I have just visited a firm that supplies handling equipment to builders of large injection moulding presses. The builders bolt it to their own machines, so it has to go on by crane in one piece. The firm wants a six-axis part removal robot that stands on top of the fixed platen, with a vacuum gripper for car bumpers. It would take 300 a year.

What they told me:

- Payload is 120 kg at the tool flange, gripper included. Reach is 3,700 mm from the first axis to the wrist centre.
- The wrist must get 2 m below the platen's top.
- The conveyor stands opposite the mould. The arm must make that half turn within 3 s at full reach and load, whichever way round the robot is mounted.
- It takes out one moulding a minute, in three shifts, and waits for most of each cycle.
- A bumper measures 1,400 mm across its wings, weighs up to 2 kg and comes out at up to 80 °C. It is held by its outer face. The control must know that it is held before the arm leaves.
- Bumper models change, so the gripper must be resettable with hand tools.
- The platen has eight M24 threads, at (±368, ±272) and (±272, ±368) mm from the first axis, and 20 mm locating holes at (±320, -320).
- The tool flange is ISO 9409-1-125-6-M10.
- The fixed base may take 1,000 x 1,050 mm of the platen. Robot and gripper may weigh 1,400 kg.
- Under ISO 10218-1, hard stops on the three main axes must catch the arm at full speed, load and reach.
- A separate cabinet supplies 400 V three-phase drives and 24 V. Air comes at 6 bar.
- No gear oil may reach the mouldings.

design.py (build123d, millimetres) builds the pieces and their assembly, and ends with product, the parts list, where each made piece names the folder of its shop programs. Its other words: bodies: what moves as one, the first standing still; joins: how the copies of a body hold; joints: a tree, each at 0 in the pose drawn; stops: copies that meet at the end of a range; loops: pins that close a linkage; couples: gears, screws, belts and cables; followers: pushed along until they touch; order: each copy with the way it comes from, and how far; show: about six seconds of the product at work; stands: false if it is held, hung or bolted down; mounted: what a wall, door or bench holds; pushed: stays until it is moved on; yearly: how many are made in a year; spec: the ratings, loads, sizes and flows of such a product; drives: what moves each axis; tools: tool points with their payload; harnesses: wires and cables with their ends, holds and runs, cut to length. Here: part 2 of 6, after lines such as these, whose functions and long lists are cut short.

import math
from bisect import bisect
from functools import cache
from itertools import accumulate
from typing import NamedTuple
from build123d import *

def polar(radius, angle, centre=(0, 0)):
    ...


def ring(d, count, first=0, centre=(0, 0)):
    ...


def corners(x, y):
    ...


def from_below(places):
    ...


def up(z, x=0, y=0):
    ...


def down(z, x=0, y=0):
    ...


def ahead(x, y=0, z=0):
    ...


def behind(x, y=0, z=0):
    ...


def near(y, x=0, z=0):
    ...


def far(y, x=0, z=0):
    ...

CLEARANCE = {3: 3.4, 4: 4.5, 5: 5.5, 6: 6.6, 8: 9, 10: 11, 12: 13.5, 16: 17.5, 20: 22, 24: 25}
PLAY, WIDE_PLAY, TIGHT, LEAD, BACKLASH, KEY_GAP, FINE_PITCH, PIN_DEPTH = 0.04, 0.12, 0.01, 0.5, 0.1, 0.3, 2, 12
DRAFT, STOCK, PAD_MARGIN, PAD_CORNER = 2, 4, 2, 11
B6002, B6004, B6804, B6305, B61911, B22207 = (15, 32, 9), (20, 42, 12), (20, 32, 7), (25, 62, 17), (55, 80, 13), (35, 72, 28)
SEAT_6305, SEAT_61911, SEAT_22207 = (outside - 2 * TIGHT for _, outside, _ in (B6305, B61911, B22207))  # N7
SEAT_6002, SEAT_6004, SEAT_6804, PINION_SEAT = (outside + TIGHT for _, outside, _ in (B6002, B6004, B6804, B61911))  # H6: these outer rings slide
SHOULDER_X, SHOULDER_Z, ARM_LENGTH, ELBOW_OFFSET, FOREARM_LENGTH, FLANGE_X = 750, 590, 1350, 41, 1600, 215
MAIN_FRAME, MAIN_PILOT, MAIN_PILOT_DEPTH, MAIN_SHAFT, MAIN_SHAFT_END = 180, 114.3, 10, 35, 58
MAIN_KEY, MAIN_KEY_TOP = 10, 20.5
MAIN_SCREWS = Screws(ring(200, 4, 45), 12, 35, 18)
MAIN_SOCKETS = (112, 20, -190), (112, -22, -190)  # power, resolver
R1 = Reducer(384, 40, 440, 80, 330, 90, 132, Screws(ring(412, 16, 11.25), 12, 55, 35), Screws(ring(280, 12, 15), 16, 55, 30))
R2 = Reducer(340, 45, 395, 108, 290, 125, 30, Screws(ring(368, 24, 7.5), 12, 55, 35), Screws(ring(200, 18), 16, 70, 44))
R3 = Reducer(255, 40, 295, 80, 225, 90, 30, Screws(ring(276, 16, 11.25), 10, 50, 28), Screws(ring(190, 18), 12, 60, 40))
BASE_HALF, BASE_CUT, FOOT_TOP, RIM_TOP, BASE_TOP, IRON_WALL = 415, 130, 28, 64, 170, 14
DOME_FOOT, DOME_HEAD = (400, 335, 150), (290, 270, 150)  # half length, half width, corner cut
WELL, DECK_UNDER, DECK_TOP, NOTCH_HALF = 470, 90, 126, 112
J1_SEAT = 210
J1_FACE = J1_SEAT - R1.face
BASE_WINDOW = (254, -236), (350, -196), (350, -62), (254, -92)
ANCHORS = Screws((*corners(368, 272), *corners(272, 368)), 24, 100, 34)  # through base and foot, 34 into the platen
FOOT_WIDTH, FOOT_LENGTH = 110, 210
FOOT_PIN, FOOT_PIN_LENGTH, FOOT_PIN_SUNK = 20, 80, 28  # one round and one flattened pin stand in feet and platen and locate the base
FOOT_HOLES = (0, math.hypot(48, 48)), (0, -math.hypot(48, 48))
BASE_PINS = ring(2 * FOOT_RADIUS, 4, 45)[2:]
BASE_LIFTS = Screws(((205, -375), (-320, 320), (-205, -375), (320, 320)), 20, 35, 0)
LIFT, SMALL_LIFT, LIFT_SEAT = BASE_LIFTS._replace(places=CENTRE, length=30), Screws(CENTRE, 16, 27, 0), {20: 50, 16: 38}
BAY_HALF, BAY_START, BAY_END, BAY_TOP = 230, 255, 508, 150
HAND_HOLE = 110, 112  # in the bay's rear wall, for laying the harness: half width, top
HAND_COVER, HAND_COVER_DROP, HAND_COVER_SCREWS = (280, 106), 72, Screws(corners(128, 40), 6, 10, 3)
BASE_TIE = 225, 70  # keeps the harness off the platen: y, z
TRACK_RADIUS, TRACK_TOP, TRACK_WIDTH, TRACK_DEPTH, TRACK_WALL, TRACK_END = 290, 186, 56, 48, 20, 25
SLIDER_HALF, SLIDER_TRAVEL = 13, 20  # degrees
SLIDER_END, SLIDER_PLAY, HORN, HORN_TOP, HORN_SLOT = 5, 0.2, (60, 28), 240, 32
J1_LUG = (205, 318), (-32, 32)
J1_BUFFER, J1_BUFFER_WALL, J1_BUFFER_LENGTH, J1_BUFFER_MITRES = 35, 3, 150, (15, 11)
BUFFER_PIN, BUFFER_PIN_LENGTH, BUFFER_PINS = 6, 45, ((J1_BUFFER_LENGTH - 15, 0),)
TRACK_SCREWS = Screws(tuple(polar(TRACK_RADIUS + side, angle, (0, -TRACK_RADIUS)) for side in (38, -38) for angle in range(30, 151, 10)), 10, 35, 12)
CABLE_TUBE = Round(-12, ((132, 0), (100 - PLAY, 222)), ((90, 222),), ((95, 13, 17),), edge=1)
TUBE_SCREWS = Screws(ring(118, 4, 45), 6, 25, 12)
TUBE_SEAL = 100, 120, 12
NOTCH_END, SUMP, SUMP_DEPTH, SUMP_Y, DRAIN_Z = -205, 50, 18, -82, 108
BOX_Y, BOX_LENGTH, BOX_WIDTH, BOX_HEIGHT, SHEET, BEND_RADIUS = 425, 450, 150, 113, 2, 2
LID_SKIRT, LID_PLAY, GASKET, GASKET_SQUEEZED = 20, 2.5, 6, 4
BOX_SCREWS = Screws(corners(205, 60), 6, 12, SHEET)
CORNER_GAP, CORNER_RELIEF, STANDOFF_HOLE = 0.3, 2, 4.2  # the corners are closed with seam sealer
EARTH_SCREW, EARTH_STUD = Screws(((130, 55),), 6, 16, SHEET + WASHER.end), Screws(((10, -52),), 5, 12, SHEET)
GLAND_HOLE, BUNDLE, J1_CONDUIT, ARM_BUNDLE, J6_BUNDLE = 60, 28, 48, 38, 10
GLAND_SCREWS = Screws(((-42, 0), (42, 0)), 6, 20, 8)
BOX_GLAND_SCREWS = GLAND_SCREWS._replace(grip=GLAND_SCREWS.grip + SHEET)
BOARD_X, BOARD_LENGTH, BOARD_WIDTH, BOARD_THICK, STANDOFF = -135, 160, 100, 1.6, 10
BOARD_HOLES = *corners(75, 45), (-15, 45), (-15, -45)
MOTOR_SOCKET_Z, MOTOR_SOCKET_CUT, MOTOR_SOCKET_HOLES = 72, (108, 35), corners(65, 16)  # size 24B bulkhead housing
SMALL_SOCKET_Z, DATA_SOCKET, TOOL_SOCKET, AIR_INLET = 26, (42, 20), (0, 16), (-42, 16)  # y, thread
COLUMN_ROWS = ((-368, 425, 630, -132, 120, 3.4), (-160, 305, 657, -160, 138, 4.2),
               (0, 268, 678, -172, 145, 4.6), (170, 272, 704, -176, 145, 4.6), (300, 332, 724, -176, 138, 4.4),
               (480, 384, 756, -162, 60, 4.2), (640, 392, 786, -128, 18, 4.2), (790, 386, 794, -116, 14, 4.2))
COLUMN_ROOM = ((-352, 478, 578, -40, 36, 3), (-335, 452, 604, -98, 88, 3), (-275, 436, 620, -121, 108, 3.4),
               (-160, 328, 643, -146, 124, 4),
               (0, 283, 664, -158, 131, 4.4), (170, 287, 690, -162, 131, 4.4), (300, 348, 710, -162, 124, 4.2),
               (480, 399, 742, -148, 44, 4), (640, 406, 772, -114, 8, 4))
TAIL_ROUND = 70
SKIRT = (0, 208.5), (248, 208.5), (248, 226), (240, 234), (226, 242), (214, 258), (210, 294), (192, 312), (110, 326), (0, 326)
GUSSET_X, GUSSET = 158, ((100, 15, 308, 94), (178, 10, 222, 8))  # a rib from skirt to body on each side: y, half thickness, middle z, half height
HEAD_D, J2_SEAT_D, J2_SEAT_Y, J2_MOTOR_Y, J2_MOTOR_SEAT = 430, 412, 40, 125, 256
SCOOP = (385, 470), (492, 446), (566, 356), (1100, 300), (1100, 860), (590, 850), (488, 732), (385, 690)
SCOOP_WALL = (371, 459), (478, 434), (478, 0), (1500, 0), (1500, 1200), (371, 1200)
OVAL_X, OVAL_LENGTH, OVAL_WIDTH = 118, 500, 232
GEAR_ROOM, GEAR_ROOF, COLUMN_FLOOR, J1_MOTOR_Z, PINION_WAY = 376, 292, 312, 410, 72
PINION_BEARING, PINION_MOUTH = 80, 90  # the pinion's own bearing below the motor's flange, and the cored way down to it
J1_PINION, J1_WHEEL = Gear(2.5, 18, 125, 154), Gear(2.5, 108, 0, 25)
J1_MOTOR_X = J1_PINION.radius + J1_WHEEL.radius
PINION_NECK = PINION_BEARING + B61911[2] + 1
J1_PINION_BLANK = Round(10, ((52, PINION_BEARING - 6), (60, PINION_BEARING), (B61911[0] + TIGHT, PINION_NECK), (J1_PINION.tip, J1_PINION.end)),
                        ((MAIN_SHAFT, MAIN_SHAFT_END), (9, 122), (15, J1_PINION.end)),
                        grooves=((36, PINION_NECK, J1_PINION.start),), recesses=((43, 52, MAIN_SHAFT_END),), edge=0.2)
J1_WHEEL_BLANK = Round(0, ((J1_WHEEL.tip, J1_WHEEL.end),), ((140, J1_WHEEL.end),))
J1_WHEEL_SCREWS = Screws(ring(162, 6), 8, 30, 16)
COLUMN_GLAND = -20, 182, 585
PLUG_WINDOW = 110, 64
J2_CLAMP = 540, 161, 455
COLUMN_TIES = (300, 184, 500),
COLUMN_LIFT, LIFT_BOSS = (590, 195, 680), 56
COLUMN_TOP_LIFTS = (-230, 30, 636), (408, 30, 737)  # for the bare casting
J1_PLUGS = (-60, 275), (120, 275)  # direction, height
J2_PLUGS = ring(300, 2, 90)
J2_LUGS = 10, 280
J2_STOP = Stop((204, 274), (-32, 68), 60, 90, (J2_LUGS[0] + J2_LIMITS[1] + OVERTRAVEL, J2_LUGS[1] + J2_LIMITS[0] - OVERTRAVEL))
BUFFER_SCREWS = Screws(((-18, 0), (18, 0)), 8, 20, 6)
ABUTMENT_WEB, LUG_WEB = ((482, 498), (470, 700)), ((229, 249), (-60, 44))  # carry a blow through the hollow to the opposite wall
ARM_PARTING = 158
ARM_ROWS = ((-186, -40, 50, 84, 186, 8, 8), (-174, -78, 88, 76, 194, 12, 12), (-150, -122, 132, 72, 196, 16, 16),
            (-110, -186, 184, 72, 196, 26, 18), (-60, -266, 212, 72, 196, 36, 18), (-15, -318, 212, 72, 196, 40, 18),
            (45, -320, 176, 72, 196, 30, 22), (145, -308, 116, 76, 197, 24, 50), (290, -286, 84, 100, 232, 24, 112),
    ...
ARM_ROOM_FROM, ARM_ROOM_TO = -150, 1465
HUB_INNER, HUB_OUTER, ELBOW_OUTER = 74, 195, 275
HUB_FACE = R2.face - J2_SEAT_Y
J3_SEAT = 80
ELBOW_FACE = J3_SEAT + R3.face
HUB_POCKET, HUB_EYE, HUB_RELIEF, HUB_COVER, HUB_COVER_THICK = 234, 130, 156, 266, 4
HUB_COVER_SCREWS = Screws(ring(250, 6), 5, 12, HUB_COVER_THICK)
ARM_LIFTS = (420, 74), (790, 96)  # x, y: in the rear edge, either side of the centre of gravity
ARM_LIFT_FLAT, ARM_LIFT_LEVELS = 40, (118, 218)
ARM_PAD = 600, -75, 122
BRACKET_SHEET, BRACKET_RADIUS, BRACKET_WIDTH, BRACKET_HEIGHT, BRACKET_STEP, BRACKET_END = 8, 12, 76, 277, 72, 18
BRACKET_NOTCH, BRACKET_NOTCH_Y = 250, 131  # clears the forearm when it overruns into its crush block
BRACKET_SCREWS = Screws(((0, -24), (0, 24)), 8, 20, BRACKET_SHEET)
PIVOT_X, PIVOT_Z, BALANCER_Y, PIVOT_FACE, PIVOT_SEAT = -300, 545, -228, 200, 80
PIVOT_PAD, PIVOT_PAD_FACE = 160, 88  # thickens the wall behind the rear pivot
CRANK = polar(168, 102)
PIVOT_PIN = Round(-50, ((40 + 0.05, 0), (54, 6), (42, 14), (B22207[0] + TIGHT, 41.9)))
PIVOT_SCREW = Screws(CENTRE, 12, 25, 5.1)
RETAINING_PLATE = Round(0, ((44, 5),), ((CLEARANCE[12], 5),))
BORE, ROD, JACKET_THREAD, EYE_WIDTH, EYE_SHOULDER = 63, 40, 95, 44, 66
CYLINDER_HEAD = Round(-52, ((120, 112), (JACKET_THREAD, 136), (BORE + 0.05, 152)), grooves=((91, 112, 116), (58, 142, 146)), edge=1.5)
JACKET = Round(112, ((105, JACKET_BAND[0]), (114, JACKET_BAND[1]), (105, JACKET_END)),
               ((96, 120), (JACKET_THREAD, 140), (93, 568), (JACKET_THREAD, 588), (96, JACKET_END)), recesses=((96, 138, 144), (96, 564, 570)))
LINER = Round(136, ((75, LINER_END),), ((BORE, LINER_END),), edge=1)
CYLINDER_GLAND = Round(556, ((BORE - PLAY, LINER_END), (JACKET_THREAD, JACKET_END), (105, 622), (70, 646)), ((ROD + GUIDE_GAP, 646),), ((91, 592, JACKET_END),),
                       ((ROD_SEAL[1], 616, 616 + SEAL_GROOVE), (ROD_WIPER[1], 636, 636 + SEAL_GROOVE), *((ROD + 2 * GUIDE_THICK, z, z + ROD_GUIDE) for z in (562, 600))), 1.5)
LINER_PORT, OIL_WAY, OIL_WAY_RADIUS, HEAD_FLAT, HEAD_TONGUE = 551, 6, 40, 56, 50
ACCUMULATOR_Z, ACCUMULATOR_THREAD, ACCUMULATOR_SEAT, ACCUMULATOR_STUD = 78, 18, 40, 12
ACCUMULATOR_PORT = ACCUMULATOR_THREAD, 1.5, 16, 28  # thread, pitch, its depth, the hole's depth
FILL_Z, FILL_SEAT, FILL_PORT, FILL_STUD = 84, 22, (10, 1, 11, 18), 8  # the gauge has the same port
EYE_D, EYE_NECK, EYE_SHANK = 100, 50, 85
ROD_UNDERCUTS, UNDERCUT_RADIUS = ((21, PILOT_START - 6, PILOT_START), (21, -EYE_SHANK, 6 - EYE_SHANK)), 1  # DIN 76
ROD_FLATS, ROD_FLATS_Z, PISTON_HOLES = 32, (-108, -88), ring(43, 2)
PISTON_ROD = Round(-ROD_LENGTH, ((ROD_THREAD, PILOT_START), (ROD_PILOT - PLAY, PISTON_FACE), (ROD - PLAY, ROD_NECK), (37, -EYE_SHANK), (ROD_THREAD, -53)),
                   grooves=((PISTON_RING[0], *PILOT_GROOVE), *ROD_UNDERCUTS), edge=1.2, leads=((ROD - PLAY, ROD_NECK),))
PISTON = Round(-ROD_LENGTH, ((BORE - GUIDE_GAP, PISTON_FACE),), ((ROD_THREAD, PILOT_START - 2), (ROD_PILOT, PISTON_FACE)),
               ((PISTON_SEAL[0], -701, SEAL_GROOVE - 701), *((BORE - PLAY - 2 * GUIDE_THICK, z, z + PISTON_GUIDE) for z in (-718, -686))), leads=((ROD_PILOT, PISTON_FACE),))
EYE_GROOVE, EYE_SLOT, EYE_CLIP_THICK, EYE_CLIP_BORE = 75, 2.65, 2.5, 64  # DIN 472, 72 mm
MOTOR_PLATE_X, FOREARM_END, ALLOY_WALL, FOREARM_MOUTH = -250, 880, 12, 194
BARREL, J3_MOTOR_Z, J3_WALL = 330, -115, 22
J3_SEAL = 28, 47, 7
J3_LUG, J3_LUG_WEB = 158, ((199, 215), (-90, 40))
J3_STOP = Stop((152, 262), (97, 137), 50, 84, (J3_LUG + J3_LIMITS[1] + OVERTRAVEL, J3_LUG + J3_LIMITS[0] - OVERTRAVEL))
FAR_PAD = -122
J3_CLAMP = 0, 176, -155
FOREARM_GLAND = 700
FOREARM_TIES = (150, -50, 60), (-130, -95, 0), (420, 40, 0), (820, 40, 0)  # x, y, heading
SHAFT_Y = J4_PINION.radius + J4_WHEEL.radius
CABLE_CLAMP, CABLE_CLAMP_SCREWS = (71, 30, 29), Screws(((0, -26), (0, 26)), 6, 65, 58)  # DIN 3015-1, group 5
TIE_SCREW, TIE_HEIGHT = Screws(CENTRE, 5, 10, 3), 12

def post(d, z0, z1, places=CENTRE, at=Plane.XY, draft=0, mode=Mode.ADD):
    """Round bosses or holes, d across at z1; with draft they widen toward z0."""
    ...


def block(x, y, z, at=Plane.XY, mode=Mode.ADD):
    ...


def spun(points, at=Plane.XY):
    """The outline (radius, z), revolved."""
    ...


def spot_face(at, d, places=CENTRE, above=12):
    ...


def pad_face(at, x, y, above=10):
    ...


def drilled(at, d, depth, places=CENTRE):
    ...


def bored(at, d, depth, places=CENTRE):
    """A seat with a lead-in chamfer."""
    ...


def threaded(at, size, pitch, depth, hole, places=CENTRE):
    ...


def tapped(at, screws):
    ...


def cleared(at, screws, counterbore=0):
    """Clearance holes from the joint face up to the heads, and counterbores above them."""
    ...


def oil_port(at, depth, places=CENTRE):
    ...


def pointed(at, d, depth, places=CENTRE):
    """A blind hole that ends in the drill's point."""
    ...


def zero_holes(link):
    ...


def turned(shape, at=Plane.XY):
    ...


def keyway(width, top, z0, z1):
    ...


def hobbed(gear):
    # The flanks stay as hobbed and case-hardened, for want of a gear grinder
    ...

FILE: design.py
def rounded_wire(points, radius):
    """A closed outline through the points, each corner rounded as far as its sides allow."""
    points, arcs = [Vector(p) for p in points], []
    for before, corner, after in zip(points[-1:] + points, points, points[1:] + points[:1]):
        a, b = (before - corner).normalized(), (after - corner).normalized()
        half = math.radians(a.get_angle(b)) / 2
        run = min(radius / math.tan(half), 0.46 * (before - corner).length, 0.46 * (after - corner).length)
        crown = corner + (a + b).normalized() * run * (1 - math.sin(half)) / math.cos(half)
        arcs.append((corner + a * run, crown, corner + b * run))
    return Wire([e for arc, following in zip(arcs, arcs[1:] + arcs[:1]) for e in (Edge.make_three_point_arc(*arc), Edge.make_line(arc[2], following[0]))])


def octagon(x, y, cut, z=0, centre=0):
    half = [(x, cut - y), (x, y - cut), (x - cut, y), (cut - x, y)]
    return [(way * a, centre + way * b, z) for way in (1, -1) for a, b in half]


def prism(points, z0, z1, radius=0, at=Plane.XY):
    points = [(*p[:2], z0) for p in points]
    return at * Solid.extrude(Face(rounded_wire(points, radius) if radius else Wire.make_polygon(points)), (0, 0, z1 - z0))


def belt_line(circles, z, more=0):
    """The outline round circles (x, y, radius) that follow each other anticlockwise, that much outside them."""
    pairs = list(zip(circles, (*circles[1:], circles[0])))
    normals = [math.degrees(math.atan2(b[1] - a[1], b[0] - a[0]) - math.acos((a[2] - b[2]) / math.dist(a[:2], b[:2]))) for a, b in pairs]
    spot = lambda circle, angle: (*polar(circle[2] + more, angle, circle), z)
    return Wire([edge for (a, b), first, last in zip(pairs, normals[-1:] + normals, normals) for edge in (
        Edge.make_three_point_arc(spot(a, first), spot(a, first + (last - first) % 360 / 2), spot(a, last)), Edge.make_line(spot(a, last), spot(b, last)))])


# ================================================================ Lofted bodies
def oval_section(x, y0, y1, z0, z1, fullness, steep):
    """A rounded section that is widest at z = 0, the parting, and has draft from there."""
    y, half, edges = (y0 + y1) / 2, (y1 - y0) / 2, []
    for high in (z1, z0):
        lean = min(math.tan(math.radians(DRAFT)) * steep * abs(high), 0.6 * half)
        turns = [k * math.pi / 200 for k in range(201)]
        rise = [abs(math.sin(t)) ** (2 / fullness) if 0 < k < 200 else 0 for k, t in enumerate(turns)]
        fine = [complex(y + (half - lean * r) * math.copysign(abs(math.cos(t)) ** (2 / fullness), math.cos(t)), high * r) for t, r in zip(turns, rise)]
        run = [0, *accumulate(abs(b - a) for a, b in zip(fine, fine[1:]))]
        spots = [(bisect(run, s := run[-1] * k / 12) - 1, s) for k in range(1, 12)]
        points = [fine[0], *(fine[i] + (fine[i + 1] - fine[i]) * (s - run[i]) / (run[i + 1] - run[i]) for i, s in spots), fine[-1]]
        ways = [Vector(0, -lean, way * high).normalized() * (run[-1] / 12) for way in (1, -1)]
        edges.append(Edge.make_spline([Vector(x, p.real, p.imag) for p in points], ways, parameters=list(range(13)), scale=False))
    return Wire(edges)


def even(rows, count):
    """Rows at even steps, on curves that pass through the given ones and never overshoot them."""
    steps = [math.hypot(b[0] - a[0], max(abs(v - u) for u, v in zip(a[1:5], b[1:5]))) for a, b in zip(rows, rows[1:])]
    rates = [[(v - u) / h for u, v in zip(a, b)] for a, b, h in zip(rows, rows[1:], steps)]
    slopes = [rates[0], *([2 * p * q / (p + q) if p * q > 0 else 0 for p, q in zip(a, b)] for a, b in zip(rates, rates[1:])), rates[-1]]
    out = []
    for i in range(count):
        s, k = i * sum(steps) / (count - 1), 0
        while k < len(steps) - 1 and s > steps[k]:
            s, k = s - steps[k], k + 1
        t, h = s / steps[k], steps[k]
        out.append([(1 + 2 * t) * (1 - t) ** 2 * a + t * (1 - t) ** 2 * h * p + t * t * (3 - 2 * t) * b + t * t * (t - 1) * h * q
                    for a, b, p, q in zip(rows[k], rows[k + 1], slopes[k], slopes[k + 1])])
    return out


def round_end(row, depth, barrel=False):
    """Rows that close an end over that depth: with a rounded edge, or as a barrel about y."""
    x, y0, y1, z0, z1, fullness = row
    out = []
    for f in (0.2, 0.35, 0.5, 0.65, 0.8, 0.9, 0.97, 1):
        edge = abs(depth) * (1 - f)
        sides = (y0, y1, z0 * f, z1 * f) if barrel else (y0 + 0.7 * edge, y1 - 0.7 * edge, z0 + edge, z1 - edge)
        out.append((x + depth * (1 - math.sqrt(1 - f * f)), *sides, fullness))
    return out


def oval_body(rows, at=Plane.XY, count=22):
    rows = even(rows, count)
    pairs = [(rows[max(k - 1, 0)], rows[min(k + 1, count - 1)]) for k in range(count)]
    steep = [min(math.hypot(1, max(abs(b[1] - a[1]), abs(b[2] - a[2])) / (b[0] - a[0])), 4) for a, b in pairs]
    return Solid.make_loft([at * oval_section(*r, s) for r, s in zip(rows, steep)])


def cavity(rows, at=Plane.XY):
    """The core of such a body: flat walls, and two bevels at each corner."""
    def section(x, y0, y1, z0, z1, fullness):
        spots = [(math.copysign(abs(c) ** (2 / fullness), c), abs(s) ** (2 / fullness) * (z1 if s > 0 else z0)) for c, s in ring(2, 12, 15)]
        return at * Wire.make_polygon([(x, (y0 + y1) / 2 + side * ((y1 - y0) / 2 - abs(z) * math.tan(math.radians(DRAFT))), z) for side, z in spots])

    return Solid.make_loft([section(*row) for row in rows], ruled=True)


def arm_section(x, y0, y1, z0, z1, front, rear, wall):
    """The lower arm's section: drafted flanks, and a bevel on each edge of the outer face."""
    y0, y1, z0, z1, slope = y0 + wall, y1 - wall, z0 + wall, z1 - wall, math.tan(math.radians(2 * DRAFT))
    high, low = z1 - ARM_PARTING, ARM_PARTING - z0
    rise = [high * high / (high + 1.6 * bevel) for bevel in (front, rear)]
    points = [(y1, ARM_PARTING), (y1 - slope * rise[1], ARM_PARTING + rise[1]), (y1 - rear - 2, z1), (y0 + front + 2, z1),
              (y0 + slope * rise[0], ARM_PARTING + rise[0]), (y0, ARM_PARTING), (y0 + slope * low, z0), (y1 - slope * low, z0)]
    points = [Vector(x, *p) for p in points]
    if wall:
        return Wire.make_polygon(points)
    edges = []
    for chain in (points[:6], [*points[5:], points[0]]):
        poles = [chain[0]]
        for before, corner, after in zip(chain, chain[1:], chain[2:]):
            poles += [corner + (p - corner) * (14 / (30 + (p - corner).length)) for p in (before, corner, after)]
        edges.append(Edge.make_bspline([*poles, chain[-1]], [0] * 2 + list(range(len(poles))) + [len(poles) - 1] * 2, 2))
    return Wire(edges)


# ================================================================ Base
def tapered(lower, upper, radius):
    return Solid.make_loft([rounded_wire(lower, radius), rounded_wire(upper, radius)], ruled=True)


def pad(x, y, z0, z1, radius, at=Plane.XY, draft=DRAFT):
    """A rounded rectangle that has those sizes at z1 and widens toward z0."""
    more = abs(z1 - z0) * math.tan(math.radians(draft))
    outline = lambda m, z: [(x[0] - m, y[0] - m, z), (x[1] + m, y[0] - m, z), (x[1] + m, y[1] + m, z), (x[0] - m, y[1] + m, z)]
    return at * tapered(outline(more, z0), outline(0, z1), radius)


def softened(solid, radius, way=1, axis=Axis.Z):
    """The solid with the edges of its last face along that axis rounded."""
    return solid.fillet(radius, solid.faces().sort_by(axis)[-1 if way > 0 else 0].edges())


TRACK_FACE, TRACK_FLOOR = up(TRACK_TOP, 0, TRACK_RADIUS), up(TRACK_TOP - TRACK_DEPTH, 0, TRACK_RADIUS)
BASE_TIE_FACE = Plane((0, *BASE_TIE), (0, -1, 0), (0, 0, -1))
TRACK_HALF = SLIDER_HALF + SLIDER_TRAVEL + sum(J1_BUFFER_MITRES)
J1_BUFFER_BEDS = [Plane(Rot(Z=side * (SLIDER_HALF + SLIDER_TRAVEL)) * TRACK_FLOOR.location * Pos(X=-side * SLIDER_END) * Rot(Z=90 + side * (90 + J1_BUFFER_MITRES[0])))
                  for side in (1, -1)]
HAND_COVER_FACE = Plane(Pos(0, BAY_END, BAY_TOP + STOCK) * Rot(X=DRAFT) * far(0, 0, -HAND_COVER_DROP).location)


def curved_strip(width, half, straight, corner, z=0):
    """An outline about the middle of J1's stop track: an arc of that angle to either side, then a straight end with round corners."""
    spot = lambda side, across, along=0: Vector(-side * along, TRACK_RADIUS + across * width / 2, z).rotate(Axis.Z, side * half) - Vector(0, TRACK_RADIUS)
    arcs = [Edge.make_three_point_arc(spot(-1, across), spot(0, across), spot(1, across)) for across in (1, -1)]
    ends = [Wire.make_polygon([spot(side, 1), spot(side, 1, straight), spot(side, -1, straight), spot(side, -1)], False) for side in (1, -1)]
    strip = Face(Wire([arcs[0], *ends[0].edges(), arcs[1], *ends[1].edges()]))
    tips = [strip.vertices().sort_by_distance(spot(side, across, straight))[0] for side, across in corners(1, 1)]
    return strip.fillet_2d(corner, tips).outer_wire()


def track_line(more, z=0, corner=PAD_CORNER):
    return curved_strip(TRACK_WIDTH + 2 * more, TRACK_HALF, TRACK_END + more, corner, z)


@cache
def base_outside():
    sole = FOOT_TOP - STOCK
    with BuildPart() as part:
        add(softened(tapered(octagon(BASE_HALF, BASE_HALF, BASE_CUT, sole), octagon(BASE_HALF - 2, BASE_HALF - 2, BASE_CUT - 1, RIM_TOP), 50), 8))
        add(softened(tapered(octagon(*DOME_FOOT, RIM_TOP - 2), octagon(*DOME_HEAD, BASE_TOP), 70), 20))
        add(softened(pad((-BAY_HALF, BAY_HALF), (BAY_START, BAY_END), sole, BAY_TOP + STOCK, 16), 3))
        add(TRACK_FACE * Solid.make_loft([track_line(TRACK_WALL + 3, -76), track_line(TRACK_WALL, STOCK)], ruled=True))
        add(TRACK_FLOOR * Solid.make_loft([track_line(-STOCK - 2, STOCK), track_line(-STOCK, TRACK_DEPTH + 2 * STOCK)], ruled=True), mode=Mode.SUBTRACT)
        post(WELL, BASE_TOP + 1, DECK_TOP, draft=2 * DRAFT, mode=Mode.SUBTRACT)
        add(pad((-NOTCH_HALF, NOTCH_HALF), (-BASE_HALF + 50, NOTCH_END), BASE_TOP + 1, RIM_TOP - 1, 12), mode=Mode.SUBTRACT)
        for side in (1, -1):
            middle = sum((Vector(side * x, y) for x, y in BASE_WINDOW), Vector()) / 4
            add(tapered(*([middle + (Vector(side * x, y) - middle) * f + Vector(0, 0, z) for x, y in BASE_WINDOW]
                          for f, z in ((1, sole + 10), (1.12, BASE_TOP + 1))), 10), mode=Mode.SUBTRACT)
    return part.part


@cache
def base_room():
    under = FOOT_TOP - STOCK - 20
    inner = lambda sizes, z: octagon(sizes[0] - 20, sizes[1] - 17, sizes[2] - 10, z)
    with BuildPart() as part:
        add(Solid.make_loft([rounded_wire(w, 56) for w in (inner(DOME_FOOT, under), inner(DOME_FOOT, RIM_TOP - 2), inner(DOME_HEAD, BASE_TOP))], ruled=True))
        block((-BASE_HALF, BASE_HALF), (-BASE_HALF, BASE_HALF), (BAY_TOP - 20, BASE_TOP + 1), mode=Mode.SUBTRACT)
        add(pad((IRON_WALL - BAY_HALF, BAY_HALF - IRON_WALL), (BAY_START + IRON_WALL, BAY_END - IRON_WALL), under, BAY_TOP - 20, 12))
        post(WELL + 2 * IRON_WALL, BASE_TOP, DECK_UNDER - 3, draft=DRAFT, mode=Mode.SUBTRACT)
        add(pad((-NOTCH_HALF - IRON_WALL, NOTCH_HALF + IRON_WALL), (-BASE_HALF, NOTCH_END + IRON_WALL), BASE_TOP, RIM_TOP - 1 - IRON_WALL, 20), mode=Mode.SUBTRACT)
        for angle in (0, 48, 132, 180, 228, 312):
            add(pad((180, 500), (-8, 8), BASE_TOP, FOOT_TOP + 6, 7, Rot(0, 0, angle), 1), mode=Mode.SUBTRACT)  # ribs
        extrude(TRACK_FLOOR * Face(track_line(TRACK_WALL, -TRACK_WALL)), TRACK_DEPTH, (0, 0, 1), mode=Mode.SUBTRACT)
        add(pad(*TIE_PAD, BASE_TIE[1] - DECK_UNDER, STOCK, 8, BASE_TIE_FACE), mode=Mode.SUBTRACT)
        post(CABLE_TUBE.inside[0][0], under, DECK_TOP + 20)
        post(GLAND_HOLE, under, BAY_TOP + 24, [(0, BOX_Y)])
        add(softened(pad((-HAND_HOLE[0], HAND_HOLE[0]), (BAY_END - 50, BAY_END + 30), under, HAND_HOLE[1], 20), 15))
    return part.part


BAY_SEAT, RIM_SEAT = BOX_Y - BOX_WIDTH / 2 - 5, up(FOOT_TOP + ANCHORS.grip)
DRAIN_FACE, DRAIN_LENGTH = near(NOTCH_END + 2, 0, DRAIN_Z), SUMP_Y - SUMP / 2 - NOTCH_END


def make_base():
    with BuildPart() as part:
        add(base_outside())
        add(base_room(), mode=Mode.SUBTRACT)
        spot_face(down(FOOT_TOP), 4 * BASE_HALF)
        block((-BAY_HALF - 10, BAY_HALF + 10), (BAY_SEAT, BAY_END + 10), (BAY_TOP, BAY_TOP + 10), mode=Mode.SUBTRACT)
        bored(up(DECK_TOP), R1.output, DECK_TOP - J1_FACE)
        drilled(up(J1_FACE, 0, SUMP_Y), SUMP, SUMP_DEPTH)
        oil_port(DRAIN_FACE, DRAIN_LENGTH)
        spot_face(down(DECK_UNDER), CABLE_TUBE.d + 4)
        bored(down(DECK_UNDER), TUBE_SEAL[0], DECK_TOP - DECK_UNDER)
        tapped(down(DECK_UNDER), TUBE_SCREWS)
        cleared(down(J1_FACE), R1.output_screws, 10)
        cleared(up(FOOT_TOP), ANCHORS)
        spot_face(RIM_SEAT, LIFT_SEAT[BASE_LIFTS.size], ANCHORS.places + BASE_LIFTS.places, 4)
        tapped(RIM_SEAT, BASE_LIFTS)
        bored(down(FOOT_TOP), FOOT_PIN, RIM_TOP - FOOT_TOP + 1, from_below(BASE_PINS))
        for screws in (BOX_SCREWS, BOX_GLAND_SCREWS, EARTH_SCREW):
            tapped(up(BAY_TOP, 0, BOX_Y), screws)
        spot_face(TRACK_FACE, 2 * BASE_HALF)
        extrude(TRACK_FLOOR * Face(track_line(0)), TRACK_DEPTH + 1, (0, 0, 1), mode=Mode.SUBTRACT)
        tapped(TRACK_FACE, TRACK_SCREWS)
        for bed in J1_BUFFER_BEDS:
            pointed(bed, BUFFER_PIN, PIN_DEPTH, BUFFER_PINS)
        tapped(HAND_COVER_FACE, HAND_COVER_SCREWS)
        holder_pads([], [], [BASE_TIE_FACE])
        zero_holes("base")
    return part.part


def make_stop_slider():
    with BuildPart() as part:
        extrude(Face(curved_strip(TRACK_WIDTH - SLIDER_PLAY, SLIDER_HALF, SLIDER_END, 3)), TRACK_DEPTH - SLIDER_PLAY, (0, 0, 1))
        with BuildSketch():
            SlotOverall(*HORN)
        extrude(amount=HORN_TOP - TRACK_FLOOR.origin.Z)
    return part.part


def make_stop_cover():
    with BuildPart() as part:
        extrude(Face(track_line(TRACK_WALL)), TRACK_SCREWS.grip, (0, 0, 1))
        extrude(Face(curved_strip(HORN_SLOT, TRACK_HALF - SLIDER_HALF, HORN[0] / 2, PAD_CORNER)), TRACK_SCREWS.grip, (0, 0, 1), mode=Mode.SUBTRACT)
        cleared(Plane.XY, TRACK_SCREWS)
    return part.part


def make_j1_buffer():
    """It lies along x from the face that the slider meets; its mitred ends lean together toward y."""
    first, last = (J1_BUFFER * math.tan(math.radians(mitre)) for mitre in J1_BUFFER_MITRES)
    with BuildPart() as part:
        with BuildSketch(ahead(-first)):
            Circle(J1_BUFFER / 2)
            Circle(J1_BUFFER / 2 - J1_BUFFER_WALL, mode=Mode.SUBTRACT)
        extrude(amount=first + J1_BUFFER_LENGTH + last)
        cuts = (-first, -J1_BUFFER), (J1_BUFFER_LENGTH + last, -J1_BUFFER), (J1_BUFFER_LENGTH - last, J1_BUFFER), (first, J1_BUFFER)
        add(prism(cuts, -J1_BUFFER, J1_BUFFER), mode=Mode.INTERSECT)
        drilled(up(J1_BUFFER / 2), BUFFER_PIN, J1_BUFFER + 1, BUFFER_PINS)
    return part.part


def make_hand_hole_cover():
    with BuildPart() as part:
        with BuildSketch():
            RectangleRounded(*HAND_COVER, 10)
        extrude(amount=HAND_COVER_SCREWS.grip)
        cleared(Plane.XY, HAND_COVER_SCREWS)
    return part.part


def make_foot():
    with BuildPart() as part:
        with BuildSketch():
            RectangleRounded(FOOT_WIDTH, FOOT_LENGTH, 30)
        extrude(amount=FOOT_TOP)
        drilled(up(FOOT_TOP), CLEARANCE[ANCHORS.size], FOOT_TOP, FOOT_HOLES)
        bored(up(FOOT_TOP), FOOT_PIN, FOOT_TOP)
    return part.part


def make_cable_tube():
    with BuildPart() as part:
        turned(CABLE_TUBE)
        cleared(down(0), TUBE_SCREWS)
    return part.part


# ================================================================ Connector box
def tray_sides(length, width):
    """For each wall of a tray: its direction, its distance from the middle, and its half width at the bend and above it."""
    edge = SHEET + BEND_RADIUS + CORNER_RELIEF
    return [(angle, length / 2, width / 2 - edge, width / 2 - SHEET - CORNER_GAP) if angle % 180 == 0 else (angle, width / 2, length / 2 - edge, length / 2)
            for angle in (0, 90, 180, 270)]


def tray(length, width, height):
    bend = SHEET + BEND_RADIUS
    block((bend - length / 2, length / 2 - bend), (bend - width / 2, width / 2 - bend), (0, SHEET))
    for angle, reach, neck, half in tray_sides(length, width):
        strip = Face(Wire.make_polygon([(reach - bend, y, z) for y, z in ((-neck, 0), (neck, 0), (neck, SHEET), (-neck, SHEET))]))
        add(Rot(0, 0, angle) * Solid.revolve(strip, 90, Axis((reach - bend, 0, bend), (0, -1, 0))))
        block((reach - SHEET, reach), (-neck, neck), (bend, height), Rot(0, 0, angle))
        block((reach - SHEET, reach), (-half, half), (bend + CORNER_RELIEF, height), Rot(0, 0, angle))


SOCKET_WALL = Plane((BOX_LENGTH / 2, 0, 0), (0, 1, 0), (1, 0, 0))
BOARD_POSTS = [(BOARD_X + x, y) for x, y in BOARD_HOLES]


def make_connector_box():
    with BuildPart() as part:
        tray(BOX_LENGTH, BOX_WIDTH, BOX_HEIGHT)
        drilled(up(SHEET), CLEARANCE[BOX_SCREWS.size], SHEET, BOX_SCREWS.places + GLAND_SCREWS.places + EARTH_SCREW.places)
        drilled(up(SHEET), GLAND_HOLE, SHEET)
        drilled(up(SHEET), STANDOFF_HOLE, SHEET, BOARD_POSTS)
        with BuildSketch(SOCKET_WALL):
            with Locations((0, MOTOR_SOCKET_Z)):
                RectangleRounded(*MOTOR_SOCKET_CUT, 2)
                with Locations(*MOTOR_SOCKET_HOLES):
                    Circle(CLEARANCE[4] / 2)
            for y, thread in (DATA_SOCKET, TOOL_SOCKET, AIR_INLET):
                with Locations((y, SMALL_SOCKET_Z)):
                    Circle(thread / 2 + 0.2)
        extrude(amount=-SHEET, mode=Mode.SUBTRACT)
    return part.part


LID_LENGTH, LID_WIDTH = (size + 2 * (LID_PLAY + SHEET) for size in (BOX_LENGTH, BOX_WIDTH))
GASKET_OUTSIDE, GASKET_INSIDE = (BOX_LENGTH + 1, BOX_WIDTH + 1), (BOX_LENGTH - 20, BOX_WIDTH - 20)


def make_box_lid():
    with BuildPart() as part:
        tray(LID_LENGTH, LID_WIDTH, LID_SKIRT)
        cleared(Plane.XY, BOX_SCREWS)
        drilled(up(SHEET), EARTH_STUD.size, SHEET, EARTH_STUD.places)
    return part.part


def make_lid_gasket():
    with BuildPart() as part:
        with BuildSketch():
            RectangleRounded(*GASKET_OUTSIDE, 2)
            RectangleRounded(*GASKET_INSIDE, 2, mode=Mode.SUBTRACT)
        extrude(amount=GASKET)
    return part.part


def make_resolver_board():
    with BuildPart() as part:
        with BuildSketch():
            Rectangle(BOARD_LENGTH, BOARD_WIDTH)
        extrude(amount=BOARD_THICK)
        drilled(up(BOARD_THICK), 3.2, BOARD_THICK, BOARD_HOLES)
    return part.part


# ================================================================ Column
J2_SEAT = near(J2_SEAT_Y, SHOULDER_X, SHOULDER_Z)
J2_MOTOR_FACE = far(J2_MOTOR_Y, SHOULDER_X, SHOULDER_Z)
J2_PLANE = near(0, SHOULDER_X, SHOULDER_Z)
J2_BUFFER_SEATS = [Plane(J2_PLANE.location * seat.location) for seat in J2_STOP.seats]
J1_MOTOR_FACE = up(J1_MOTOR_Z, J1_MOTOR_X)
COLUMN_PIVOT_FACE = near(-PIVOT_FACE, PIVOT_X, PIVOT_Z)
COLUMN_LIFT_FACE, COLUMN_GLAND_FACE, J2_CLAMP_FACE, *COLUMN_TIE_FACES = (far(y, x, z) for x, y, z in (COLUMN_LIFT, COLUMN_GLAND, J2_CLAMP, *COLUMN_TIES))
COLUMN_TOP_FACES = [up(z, x, y) for x, y, z in COLUMN_TOP_LIFTS]
COLUMN_PLUG_FACES = [*(Plane((*polar(212, a), z), (0, 0, 1), polar(1, a)) for a, z in J1_PLUGS),
                     *(far(J2_MOTOR_Y + STOCK, SHOULDER_X + x, SHOULDER_Z + z) for x, z in J2_PLUGS)]
MOTOR_PAD, GLAND_PAD, CLAMP_PAD, TIE_PAD = ((-91, 91), (-91, 91)), ((-54, 54), (-38, 38)), ((-18, 18), (-38, 38)), ((-12, 24), (-11, 11))
J2_WALL, GLAND_WALL = J2_MOTOR_Y - J2_SEAT_Y - R2.seat, 56
PIVOT_HOLE = round(PIVOT_PIN.outside[0][0]), 2 - PIVOT_PIN.start


def abutment_outline(stop, z):
    more = (stop.levels[1] - z) * math.tan(math.radians(DRAFT))
    radii = stop.radii[0] - 3 - more, stop.radii[1] + 6 + 2 * more
    return [stop.flank(side, r, z) for side in (1, -1) for r in radii[::side]]


def abutment(stop, root, at):
    return at * tapered(abutment_outline(stop, root), abutment_outline(stop, stop.levels[1]), 4)

def abutment_pocket(stop, floor, at):
    outline = abutment_outline(stop, stop.levels[1] + 1)
    middle = sum(outline, Vector()) / 4
    return at * tapered(*([middle + (p - middle) * share + Vector(0, 0, z) for p in outline] for share, z in ((0.42, floor - middle.Z), (0.52, 0))), 8)


def stop_lug(stop, at):
    return pad(stop.radii, (-stop.lug / 2, stop.lug / 2), ARM_PARTING - 12, stop.levels[0], 5, at)


@cache
def column_outside():
    """The column before its shoulder is scooped out."""
    with BuildPart() as part:
        add(oval_body([*round_end(COLUMN_ROWS[0], TAIL_ROUND), *COLUMN_ROWS[1:]], near(0), 28))
        add(spun(SKIRT))
        add(softened(J2_SEAT * Solid.make_cone(HEAD_D / 2 + 1, HEAD_D / 2 - 3, J2_MOTOR_Y + STOCK, down(J2_SEAT_Y)), 22, 1, Axis.Y))
        post(76, 100 - PIVOT_FACE, STOCK, at=COLUMN_PIVOT_FACE, draft=DRAFT)
        post(PIVOT_HOLE[0] - 3 * STOCK, 10, PIVOT_PIN.start, at=COLUMN_PIVOT_FACE, draft=DRAFT, mode=Mode.SUBTRACT)
        add(softened(pad(*J1_LUG, SKIRT[0][1], 262, 10, draft=4), 8))
        for side in (1, -1):
            add(tapered(*([(GUSSET_X + x, side * y, middle + z) for x, z in corners(half, rise)] for y, half, middle, rise in GUSSET), 7))
        post(LIFT_BOSS, -100, 2, at=COLUMN_LIFT_FACE, draft=2 * DRAFT)
        add(pad(*GLAND_PAD, -38, STOCK, 30, COLUMN_GLAND_FACE))
        add(pad(*CLAMP_PAD, -60, STOCK, 8, J2_CLAMP_FACE))
        for face in COLUMN_TIE_FACES:
            add(pad(*TIE_PAD, -20, STOCK, 8, face))
    return part.part


@cache
def column_scoop():
    with BuildPart() as part:
        add(prism(SCOOP, -J2_SEAT_Y - 6, 170, 50, near(0)))
        post(HEAD_D + 8, -20, STOCK, at=J2_SEAT, mode=Mode.SUBTRACT)
        post(HEAD_D + 8, STOCK, 60, at=J2_SEAT)
        post(R2.body - 3 * STOCK, 10, -R2.seat - 3, at=J2_SEAT, draft=DRAFT)
        post(MAIN_PILOT - 2 * STOCK, -J2_MOTOR_Y, 0, at=J2_SEAT)
        add(abutment(J2_STOP, -J2_SEAT_Y - 8, J2_PLANE), mode=Mode.SUBTRACT)
        add(abutment_pocket(J2_STOP, -J2_SEAT_Y - 4, J2_PLANE))
    return part.part


@cache
def column_room():
    with BuildPart() as part:
        add(cavity(COLUMN_ROOM, near(0)))
        post(2 * HEAD_D, 0, COLUMN_FLOOR, mode=Mode.SUBTRACT)
        add(prism(SCOOP_WALL, -J2_SEAT_Y - 6 - IRON_WALL, 200, at=near(0)), mode=Mode.SUBTRACT)
        post(R2.flange, -200, 0, at=J2_SEAT, mode=Mode.SUBTRACT)
        add(pad(*ABUTMENT_WEB, 0, -200, 7, near(0), 0), mode=Mode.SUBTRACT)
        post(PIVOT_PAD, PIVOT_PAD_FACE - PIVOT_FACE, 0, at=COLUMN_PIVOT_FACE, mode=Mode.SUBTRACT)
        lift_pad(COLUMN_TOP_FACES[0])
        block((J1_MOTOR_X - 94, J1_MOTOR_X + 94), (-200, 200), (J1_MOTOR_Z - 22, J1_MOTOR_Z - 6), mode=Mode.SUBTRACT)
        add(pad(*MOTOR_PAD, -10, STOCK, 14, J1_MOTOR_FACE), mode=Mode.SUBTRACT)
        add(spun([(0, -110), (58, -110), (58, -36), (74, -20), (0, -20)], J1_MOTOR_FACE), mode=Mode.SUBTRACT)
        post(GEAR_ROOM, J1_SEAT - 60, GEAR_ROOF - 2)
        post(GLAND_HOLE - 2 * STOCK, -GLAND_WALL, 24, at=COLUMN_GLAND_FACE)
        post(TUBE_SEAL[0] + 6, J1_SEAT, COLUMN_FLOOR + 10)
        funnel = (PINION_WAY / 2, -PINION_BEARING), (PINION_MOUTH / 2, 12 - PINION_BEARING)
        add(spun([(0, -128), (PINION_WAY / 2, -128), *funnel, (PINION_MOUTH / 2, 10), (0, 10)], J1_MOTOR_FACE))
        with BuildSketch(up(SHOULDER_Z, OVAL_X)):
            SlotOverall(OVAL_LENGTH, OVAL_WIDTH)
        extrude(amount=190)
        with BuildSketch(far(100, J1_MOTOR_X, J1_MOTOR_Z - MAIN_SOCKETS[0][2])):
            RectangleRounded(*PLUG_WINDOW, 25)
        extrude(amount=100)
    return part.part


def make_column():
    with BuildPart() as part:
        add(column_outside())
        add(column_scoop(), mode=Mode.SUBTRACT)
        add(column_room(), mode=Mode.SUBTRACT)
        spot_face(down(J1_SEAT), 2 * BASE_HALF)
        bored(down(J1_SEAT), R1.body, R1.seat)
        tapped(down(J1_SEAT), R1.case_screws)
        bored(down(GEAR_ROOF - 2), TUBE_SEAL[1], TUBE_SEAL[2] + 2)
        spot_face(J2_SEAT, J2_SEAT_D)
        bored(J2_SEAT, R2.body, R2.seat)
        tapped(J2_SEAT, R2.case_screws)
        spot_face(J2_MOTOR_FACE, J2_MOTOR_SEAT)
        pad_face(J1_MOTOR_FACE, *MOTOR_PAD)
        for face, depth in ((J1_MOTOR_FACE, MAIN_PILOT_DEPTH), (J2_MOTOR_FACE, J2_WALL + 1)):
            bored(face, MAIN_PILOT, depth)
            tapped(face, MAIN_SCREWS)
        for face in COLUMN_PLUG_FACES:
            oil_port(face, J2_WALL + 2)
        pivot_seat(COLUMN_PIVOT_FACE)
        drilled(J1_MOTOR_FACE, PINION_SEAT, PINION_NECK)
        for seat in J2_BUFFER_SEATS:
            tapped(seat, BUFFER_SCREWS)
        lifting_threads(LIFT, COLUMN_LIFT_FACE)
        lifting_threads(SMALL_LIFT, *COLUMN_TOP_FACES)
        zero_holes("column")
        holder_pads([COLUMN_GLAND_FACE], [J2_CLAMP_FACE], COLUMN_TIE_FACES)
    return part.part


def lift_pad(face):
    """Takes from a core what thickens the wall under a lifting thread."""
    post(LIFT_SEAT[SMALL_LIFT.size], 0, -SMALL_LIFT.length, at=face, draft=10, mode=Mode.SUBTRACT)


def lifting_threads(thread, *faces):
    for face in faces:
        spot_face(face, LIFT_SEAT[thread.size])
        tapped(face, thread)


def pivot_seat(face):
    spot_face(face, PIVOT_SEAT)
    bored(face, *PIVOT_HOLE)


def holder_pads(glands, clamps, ties):
    """Faces and threads for what holds the cables."""
    for faces, (x, y), screws in ((glands, GLAND_PAD, GLAND_SCREWS), (clamps, CLAMP_PAD, CABLE_CLAMP_SCREWS), (ties, TIE_PAD, TIE_SCREW)):
        for face in faces:
            pad_face(face, x, y)
            tapped(face, screws)
    for face in glands:
        bored(face, GLAND_HOLE, GLAND_WALL)


def make_j1_pinion():
    with BuildPart() as part:
        turned(J1_PINION_BLANK)
        keyway(MAIN_KEY, MAIN_KEY_TOP, J1_PINION_BLANK.start, J1_PINION_BLANK.recesses[0][1])
        hobbed(J1_PINION)
    return part.part


def make_j1_centre_gear():
    with BuildPart() as part:
        turned(J1_WHEEL_BLANK)
        cleared(Plane.XY, J1_WHEEL_SCREWS, 10)
        hobbed(J1_WHEEL)
    return part.part


# ================================================================ Lower arm
ELBOW_CENTRE = (ARM_LENGTH, 0),
J3_LUG_PLACE = Pos(ARM_LENGTH, 0) * Rot(Z=J3_LUG)
CRANK_FACE = up(PIVOT_FACE, *CRANK)
ARM_LIFT_FACES = [far(y, x, ARM_PARTING + 2) for x, y in ARM_LIFTS]
BRACKET_FACE = down(ARM_PAD[2], *ARM_PAD[:2])
HUBS = (0, R2, HUB_FACE, HUB_OUTER), (ARM_LENGTH, R3, ELBOW_FACE, ELBOW_OUTER)
ELBOW_RECESS = J3_SEAT + R3.front + 3


@cache
def arm_outside():
    with BuildPart() as part:
        add(Solid.make_loft([arm_section(*row, 0) for row in even(ARM_ROWS, 44)]))
        post(R2.output + 30, ARM_PARTING - 20, HUB_INNER - STOCK, draft=DRAFT)
        post(72, ARM_PARTING - PIVOT_FACE, STOCK, at=CRANK_FACE, draft=DRAFT)
        post(PIVOT_HOLE[0] - 3 * STOCK, 10, -30, at=CRANK_FACE, draft=DRAFT, mode=Mode.SUBTRACT)
        add([stop_lug(J2_STOP, Rot(Z=angle)) for angle in J2_LUGS])
        add(stop_lug(J3_STOP, J3_LUG_PLACE))
        add(pad(*CLAMP_PAD, -16, STOCK, 8, BRACKET_FACE))
    return part.part


@cache
def arm_room():
    with BuildPart() as part:
        add(Solid.make_loft([arm_section(*row, IRON_WALL) for row in ARM_ROWS if ARM_ROOM_FROM <= row[0] <= ARM_ROOM_TO], ruled=True))
        post(72, -PIVOT_HOLE[1] - 6, 0, at=CRANK_FACE, mode=Mode.SUBTRACT)
        add([pad(*LUG_WEB, 0, ELBOW_OUTER, 8, Rot(Z=angle), 0) for angle in J2_LUGS], mode=Mode.SUBTRACT)
        add(pad(*J3_LUG_WEB, 0, ELBOW_OUTER, 7, J3_LUG_PLACE, 0), mode=Mode.SUBTRACT)
        for face in ARM_LIFT_FACES:
            lift_pad(face)
        for x, reducer, face, outer in HUBS:
            floor = face + reducer.output_screws.grip + 3
            rim = reducer.body / 2 + 32
            add(spun([(0, 0), (rim, 0), (rim, face + 6), (HUB_POCKET / 2 + 3, floor), (0, floor)], up(0, x)), mode=Mode.SUBTRACT)
            post(HUB_COVER + 8, outer - 22, outer + 30, [(x, 0)], mode=Mode.SUBTRACT)
            post(HUB_POCKET, floor, outer + 30, [(x, 0)])
            post(HUB_EYE, face - 60, floor, [(x, 0)])
            post(HUB_RELIEF, face - 60, face + 6, [(x, 0)])
        post(R3.body + 8, ELBOW_FACE - 60, ELBOW_RECESS, ELBOW_CENTRE)
        post(R2.output - 2 * STOCK, HUB_FACE - 60, HUB_FACE - STOCK)
    return part.part


def make_lower_arm():
    with BuildPart() as part:
        add(arm_outside())
        add(arm_room(), mode=Mode.SUBTRACT)
        spot_face(down(HUB_INNER), R2.body + 20)
        bored(down(HUB_INNER), R2.output, HUB_FACE - HUB_INNER)
        bored(down(ELBOW_RECESS, ARM_LENGTH), R3.output, ELBOW_FACE - ELBOW_RECESS)
        for x, reducer, face, outer in HUBS:
            cleared(up(face, x), reducer.output_screws, 10)
            spot_face(up(outer - HUB_COVER_THICK, x), HUB_COVER + 1, above=16)
            tapped(up(outer - HUB_COVER_THICK, x), HUB_COVER_SCREWS)
        pivot_seat(CRANK_FACE)
        with BuildSketch(up(ARM_LIFT_LEVELS[0], 0, 10)), Locations(*ARM_LIFTS):
            SlotCenterToCenter(ARM_LIFT_FLAT, 20)
        extrude(amount=ARM_PARTING, mode=Mode.SUBTRACT, clean=False)
        for face in ARM_LIFT_FACES:
            tapped(face, SMALL_LIFT)
        pad_face(BRACKET_FACE, *CLAMP_PAD)
        tapped(BRACKET_FACE, BRACKET_SCREWS)
        zero_holes("lower arm")
    return part.part


BRACKET_TOP = up(BRACKET_HEIGHT, BRACKET_STEP)


def make_cable_bracket():
    low, high, web = BRACKET_SHEET / 2, BRACKET_HEIGHT - BRACKET_SHEET / 2, BRACKET_STEP / 2
    with BuildPart() as part:
        with BuildLine(near(0)) as middle:
            FilletPolyline((-BRACKET_END, low), (web, low), (web, high), (BRACKET_STEP + BRACKET_END, high), radius=BRACKET_RADIUS + low)
        with BuildSketch(ahead(-BRACKET_END, 0, low)):
            Rectangle(BRACKET_SHEET, BRACKET_WIDTH)
        sweep(path=middle.wire())
        drilled(ahead(BRACKET_STEP, BRACKET_NOTCH_Y, ARM_PAD[2]), BRACKET_NOTCH, BRACKET_STEP)
        cleared(Plane.XY, BRACKET_SCREWS)
        drilled(BRACKET_TOP, CABLE_CLAMP_SCREWS.size, BRACKET_SHEET, CABLE_CLAMP_SCREWS.places)
    return part.part


def make_hub_cover():
    with BuildPart() as part:
        with BuildSketch():
            Circle(HUB_COVER / 2)
        extrude(amount=HUB_COVER_THICK)
        cleared(Plane.XY, HUB_COVER_SCREWS)
    return part.part


# ================================================================ Balancer
def plain(shape):
    with BuildPart() as part:
        turned(shape)
    return part.part


EYE_SEAT, EYE_CLIP_FACE = (EYE_WIDTH + B22207[2]) / 2, far(B22207[2] / 2)


def eye_seat():
    """The seat of a spherical roller bearing, along y."""
    bored(far(EYE_WIDTH / 2), SEAT_22207, EYE_SEAT)
    drilled(far(EYE_WIDTH / 2), EYE_SHOULDER, EYE_WIDTH)
    post(EYE_GROOVE, 0, EYE_SLOT, at=EYE_CLIP_FACE, mode=Mode.SUBTRACT)


ACCUMULATOR_FACE = behind(-HEAD_FLAT, 0, ACCUMULATOR_Z)
FILL_FACE, GAUGE_FACE, OIL_WAYS = far(HEAD_FLAT, 0, FILL_Z), ahead(HEAD_FLAT, 0, FILL_Z), ring(2 * OIL_WAY_RADIUS, 4)[:3]
VENT_Z = 100
VENT_FACE = Plane((0, -CYLINDER_HEAD.d / 2, VENT_Z), (0, 0, 1), (0, -1, 0))


def make_cylinder_head():
    radius = CYLINDER_HEAD.d / 2
    with BuildPart() as part:
        turned(CYLINDER_HEAD)
        block((-radius, radius), (-radius, -EYE_WIDTH / 2), (CYLINDER_HEAD.start, HEAD_TONGUE), mode=Mode.SUBTRACT)
        block((-radius, radius), (EYE_WIDTH / 2, radius), (CYLINDER_HEAD.start, HEAD_TONGUE), mode=Mode.SUBTRACT)
        eye_seat()
        spot_face(ACCUMULATOR_FACE, ACCUMULATOR_SEAT)
        threaded(ACCUMULATOR_FACE, *ACCUMULATOR_PORT)
        drilled(up(LINER.start), OIL_WAY, LINER.start - ACCUMULATOR_Z, OIL_WAYS)
        size, pitch, _, hole = FILL_PORT
        for face in (GAUGE_FACE, FILL_FACE):
            spot_face(face, FILL_SEAT)
            threaded(face, *FILL_PORT)
            pointed(face, size - pitch, hole)
        drilled(up(CYLINDER_HEAD.end), OIL_WAY, CYLINDER_HEAD.end - VENT_Z + OIL_WAY)
        drilled(VENT_FACE, OIL_WAY - 1, radius)
    return part.part


def make_cylinder_jacket():
    return plain(JACKET)


def make_cylinder_liner():
    with BuildPart() as part:
        turned(LINER)
        drilled(ahead(LINER.d, 0, LINER_PORT), OIL_WAY, 2 * LINER.d)
    return part.part


SPANNER_FACE, SPANNER_HOLES, SPANNER_HOLE = up(CYLINDER_GLAND.outside[2][1]), ring(86, 2), 8


def make_cylinder_gland():
    with BuildPart() as part:
        turned(CYLINDER_GLAND)
        drilled(SPANNER_FACE, SPANNER_HOLE, SPANNER_HOLE, SPANNER_HOLES)
    return part.part


def make_piston_rod():
    with BuildPart() as part:
        turned(PISTON_ROD)
        fillet(part.edges().filter_by(GeomType.CIRCLE).group_by(SortBy.RADIUS)[0], UNDERCUT_RADIUS)
        for angle in (0, 180):
            block((ROD_FLATS / 2, ROD), (-ROD, ROD), ROD_FLATS_Z, Rot(Z=angle), Mode.SUBTRACT)
    return part.part


def make_piston():
    with BuildPart() as part:
        turned(PISTON)
        drilled(down(PISTON.start), SPANNER_HOLE, SPANNER_HOLE, PISTON_HOLES)
    return part.part


EYE_THREAD = PISTON_ROD.outside[-1][0], FINE_PITCH, 36, 40  # thread, pitch, its depth, the hole's depth
EYE_TANGENT = math.degrees(math.atan2(-EYE_SHANK, EYE_NECK / 2) + math.acos(EYE_D / 2 / math.hypot(EYE_SHANK, EYE_NECK / 2)))


def make_rod_eye():
    x, z = polar(EYE_D / 2, EYE_TANGENT)
    with BuildPart() as part:
        with BuildSketch(near(0)):
            with BuildLine():
                Polyline((-x, z), (-EYE_NECK / 2, -EYE_SHANK), (EYE_NECK / 2, -EYE_SHANK), (x, z))
                ThreePointArc((x, z), (0, EYE_D / 2), (-x, z))
            make_face()
        extrude(amount=EYE_WIDTH / 2, both=True)
        eye_seat()
        threaded(down(-EYE_SHANK), *EYE_THREAD)
    return part.part


def make_pivot_pin():
    with BuildPart() as part:
        turned(PIVOT_PIN)
        tapped(up(PIVOT_PIN.end), PIVOT_SCREW)
    return part.part


def make_retaining_plate():
    return plain(RETAINING_PLATE)


# ================================================================ Forearm
J3_CENTRE = (0, ELBOW_OFFSET),
J3_SEAT_FACE, J3_MOTOR_FACE, J3_PLANE = up(J3_SEAT, 0, ELBOW_OFFSET), down(J3_MOTOR_Z, 0, ELBOW_OFFSET), up(0, 0, ELBOW_OFFSET)
J3_BUFFER_SEATS = [Plane(J3_PLANE.location * seat.location) for seat in J3_STOP.seats]
J3_SEAL_FACE, J3_INPUT_WAY = J3_SEAT_FACE.offset(-R3.seat), (J3_SEAL[0] + 4, 16)
ELBOW_MOTOR_FACES = [behind(MOTOR_PLATE_X, y) for y in (SHAFT_Y, -SHAFT_Y)]
J3_CLAMP_FACE, FOREARM_GLAND_FACE = down(J3_CLAMP[2], *J3_CLAMP[:2]), down(FAR_PAD, FOREARM_GLAND, -20)
FOREARM_TIE_FACES = [Plane((x, y, FAR_PAD), polar(1, heading), (0, 0, -1)) for x, y, heading in FOREARM_TIES]
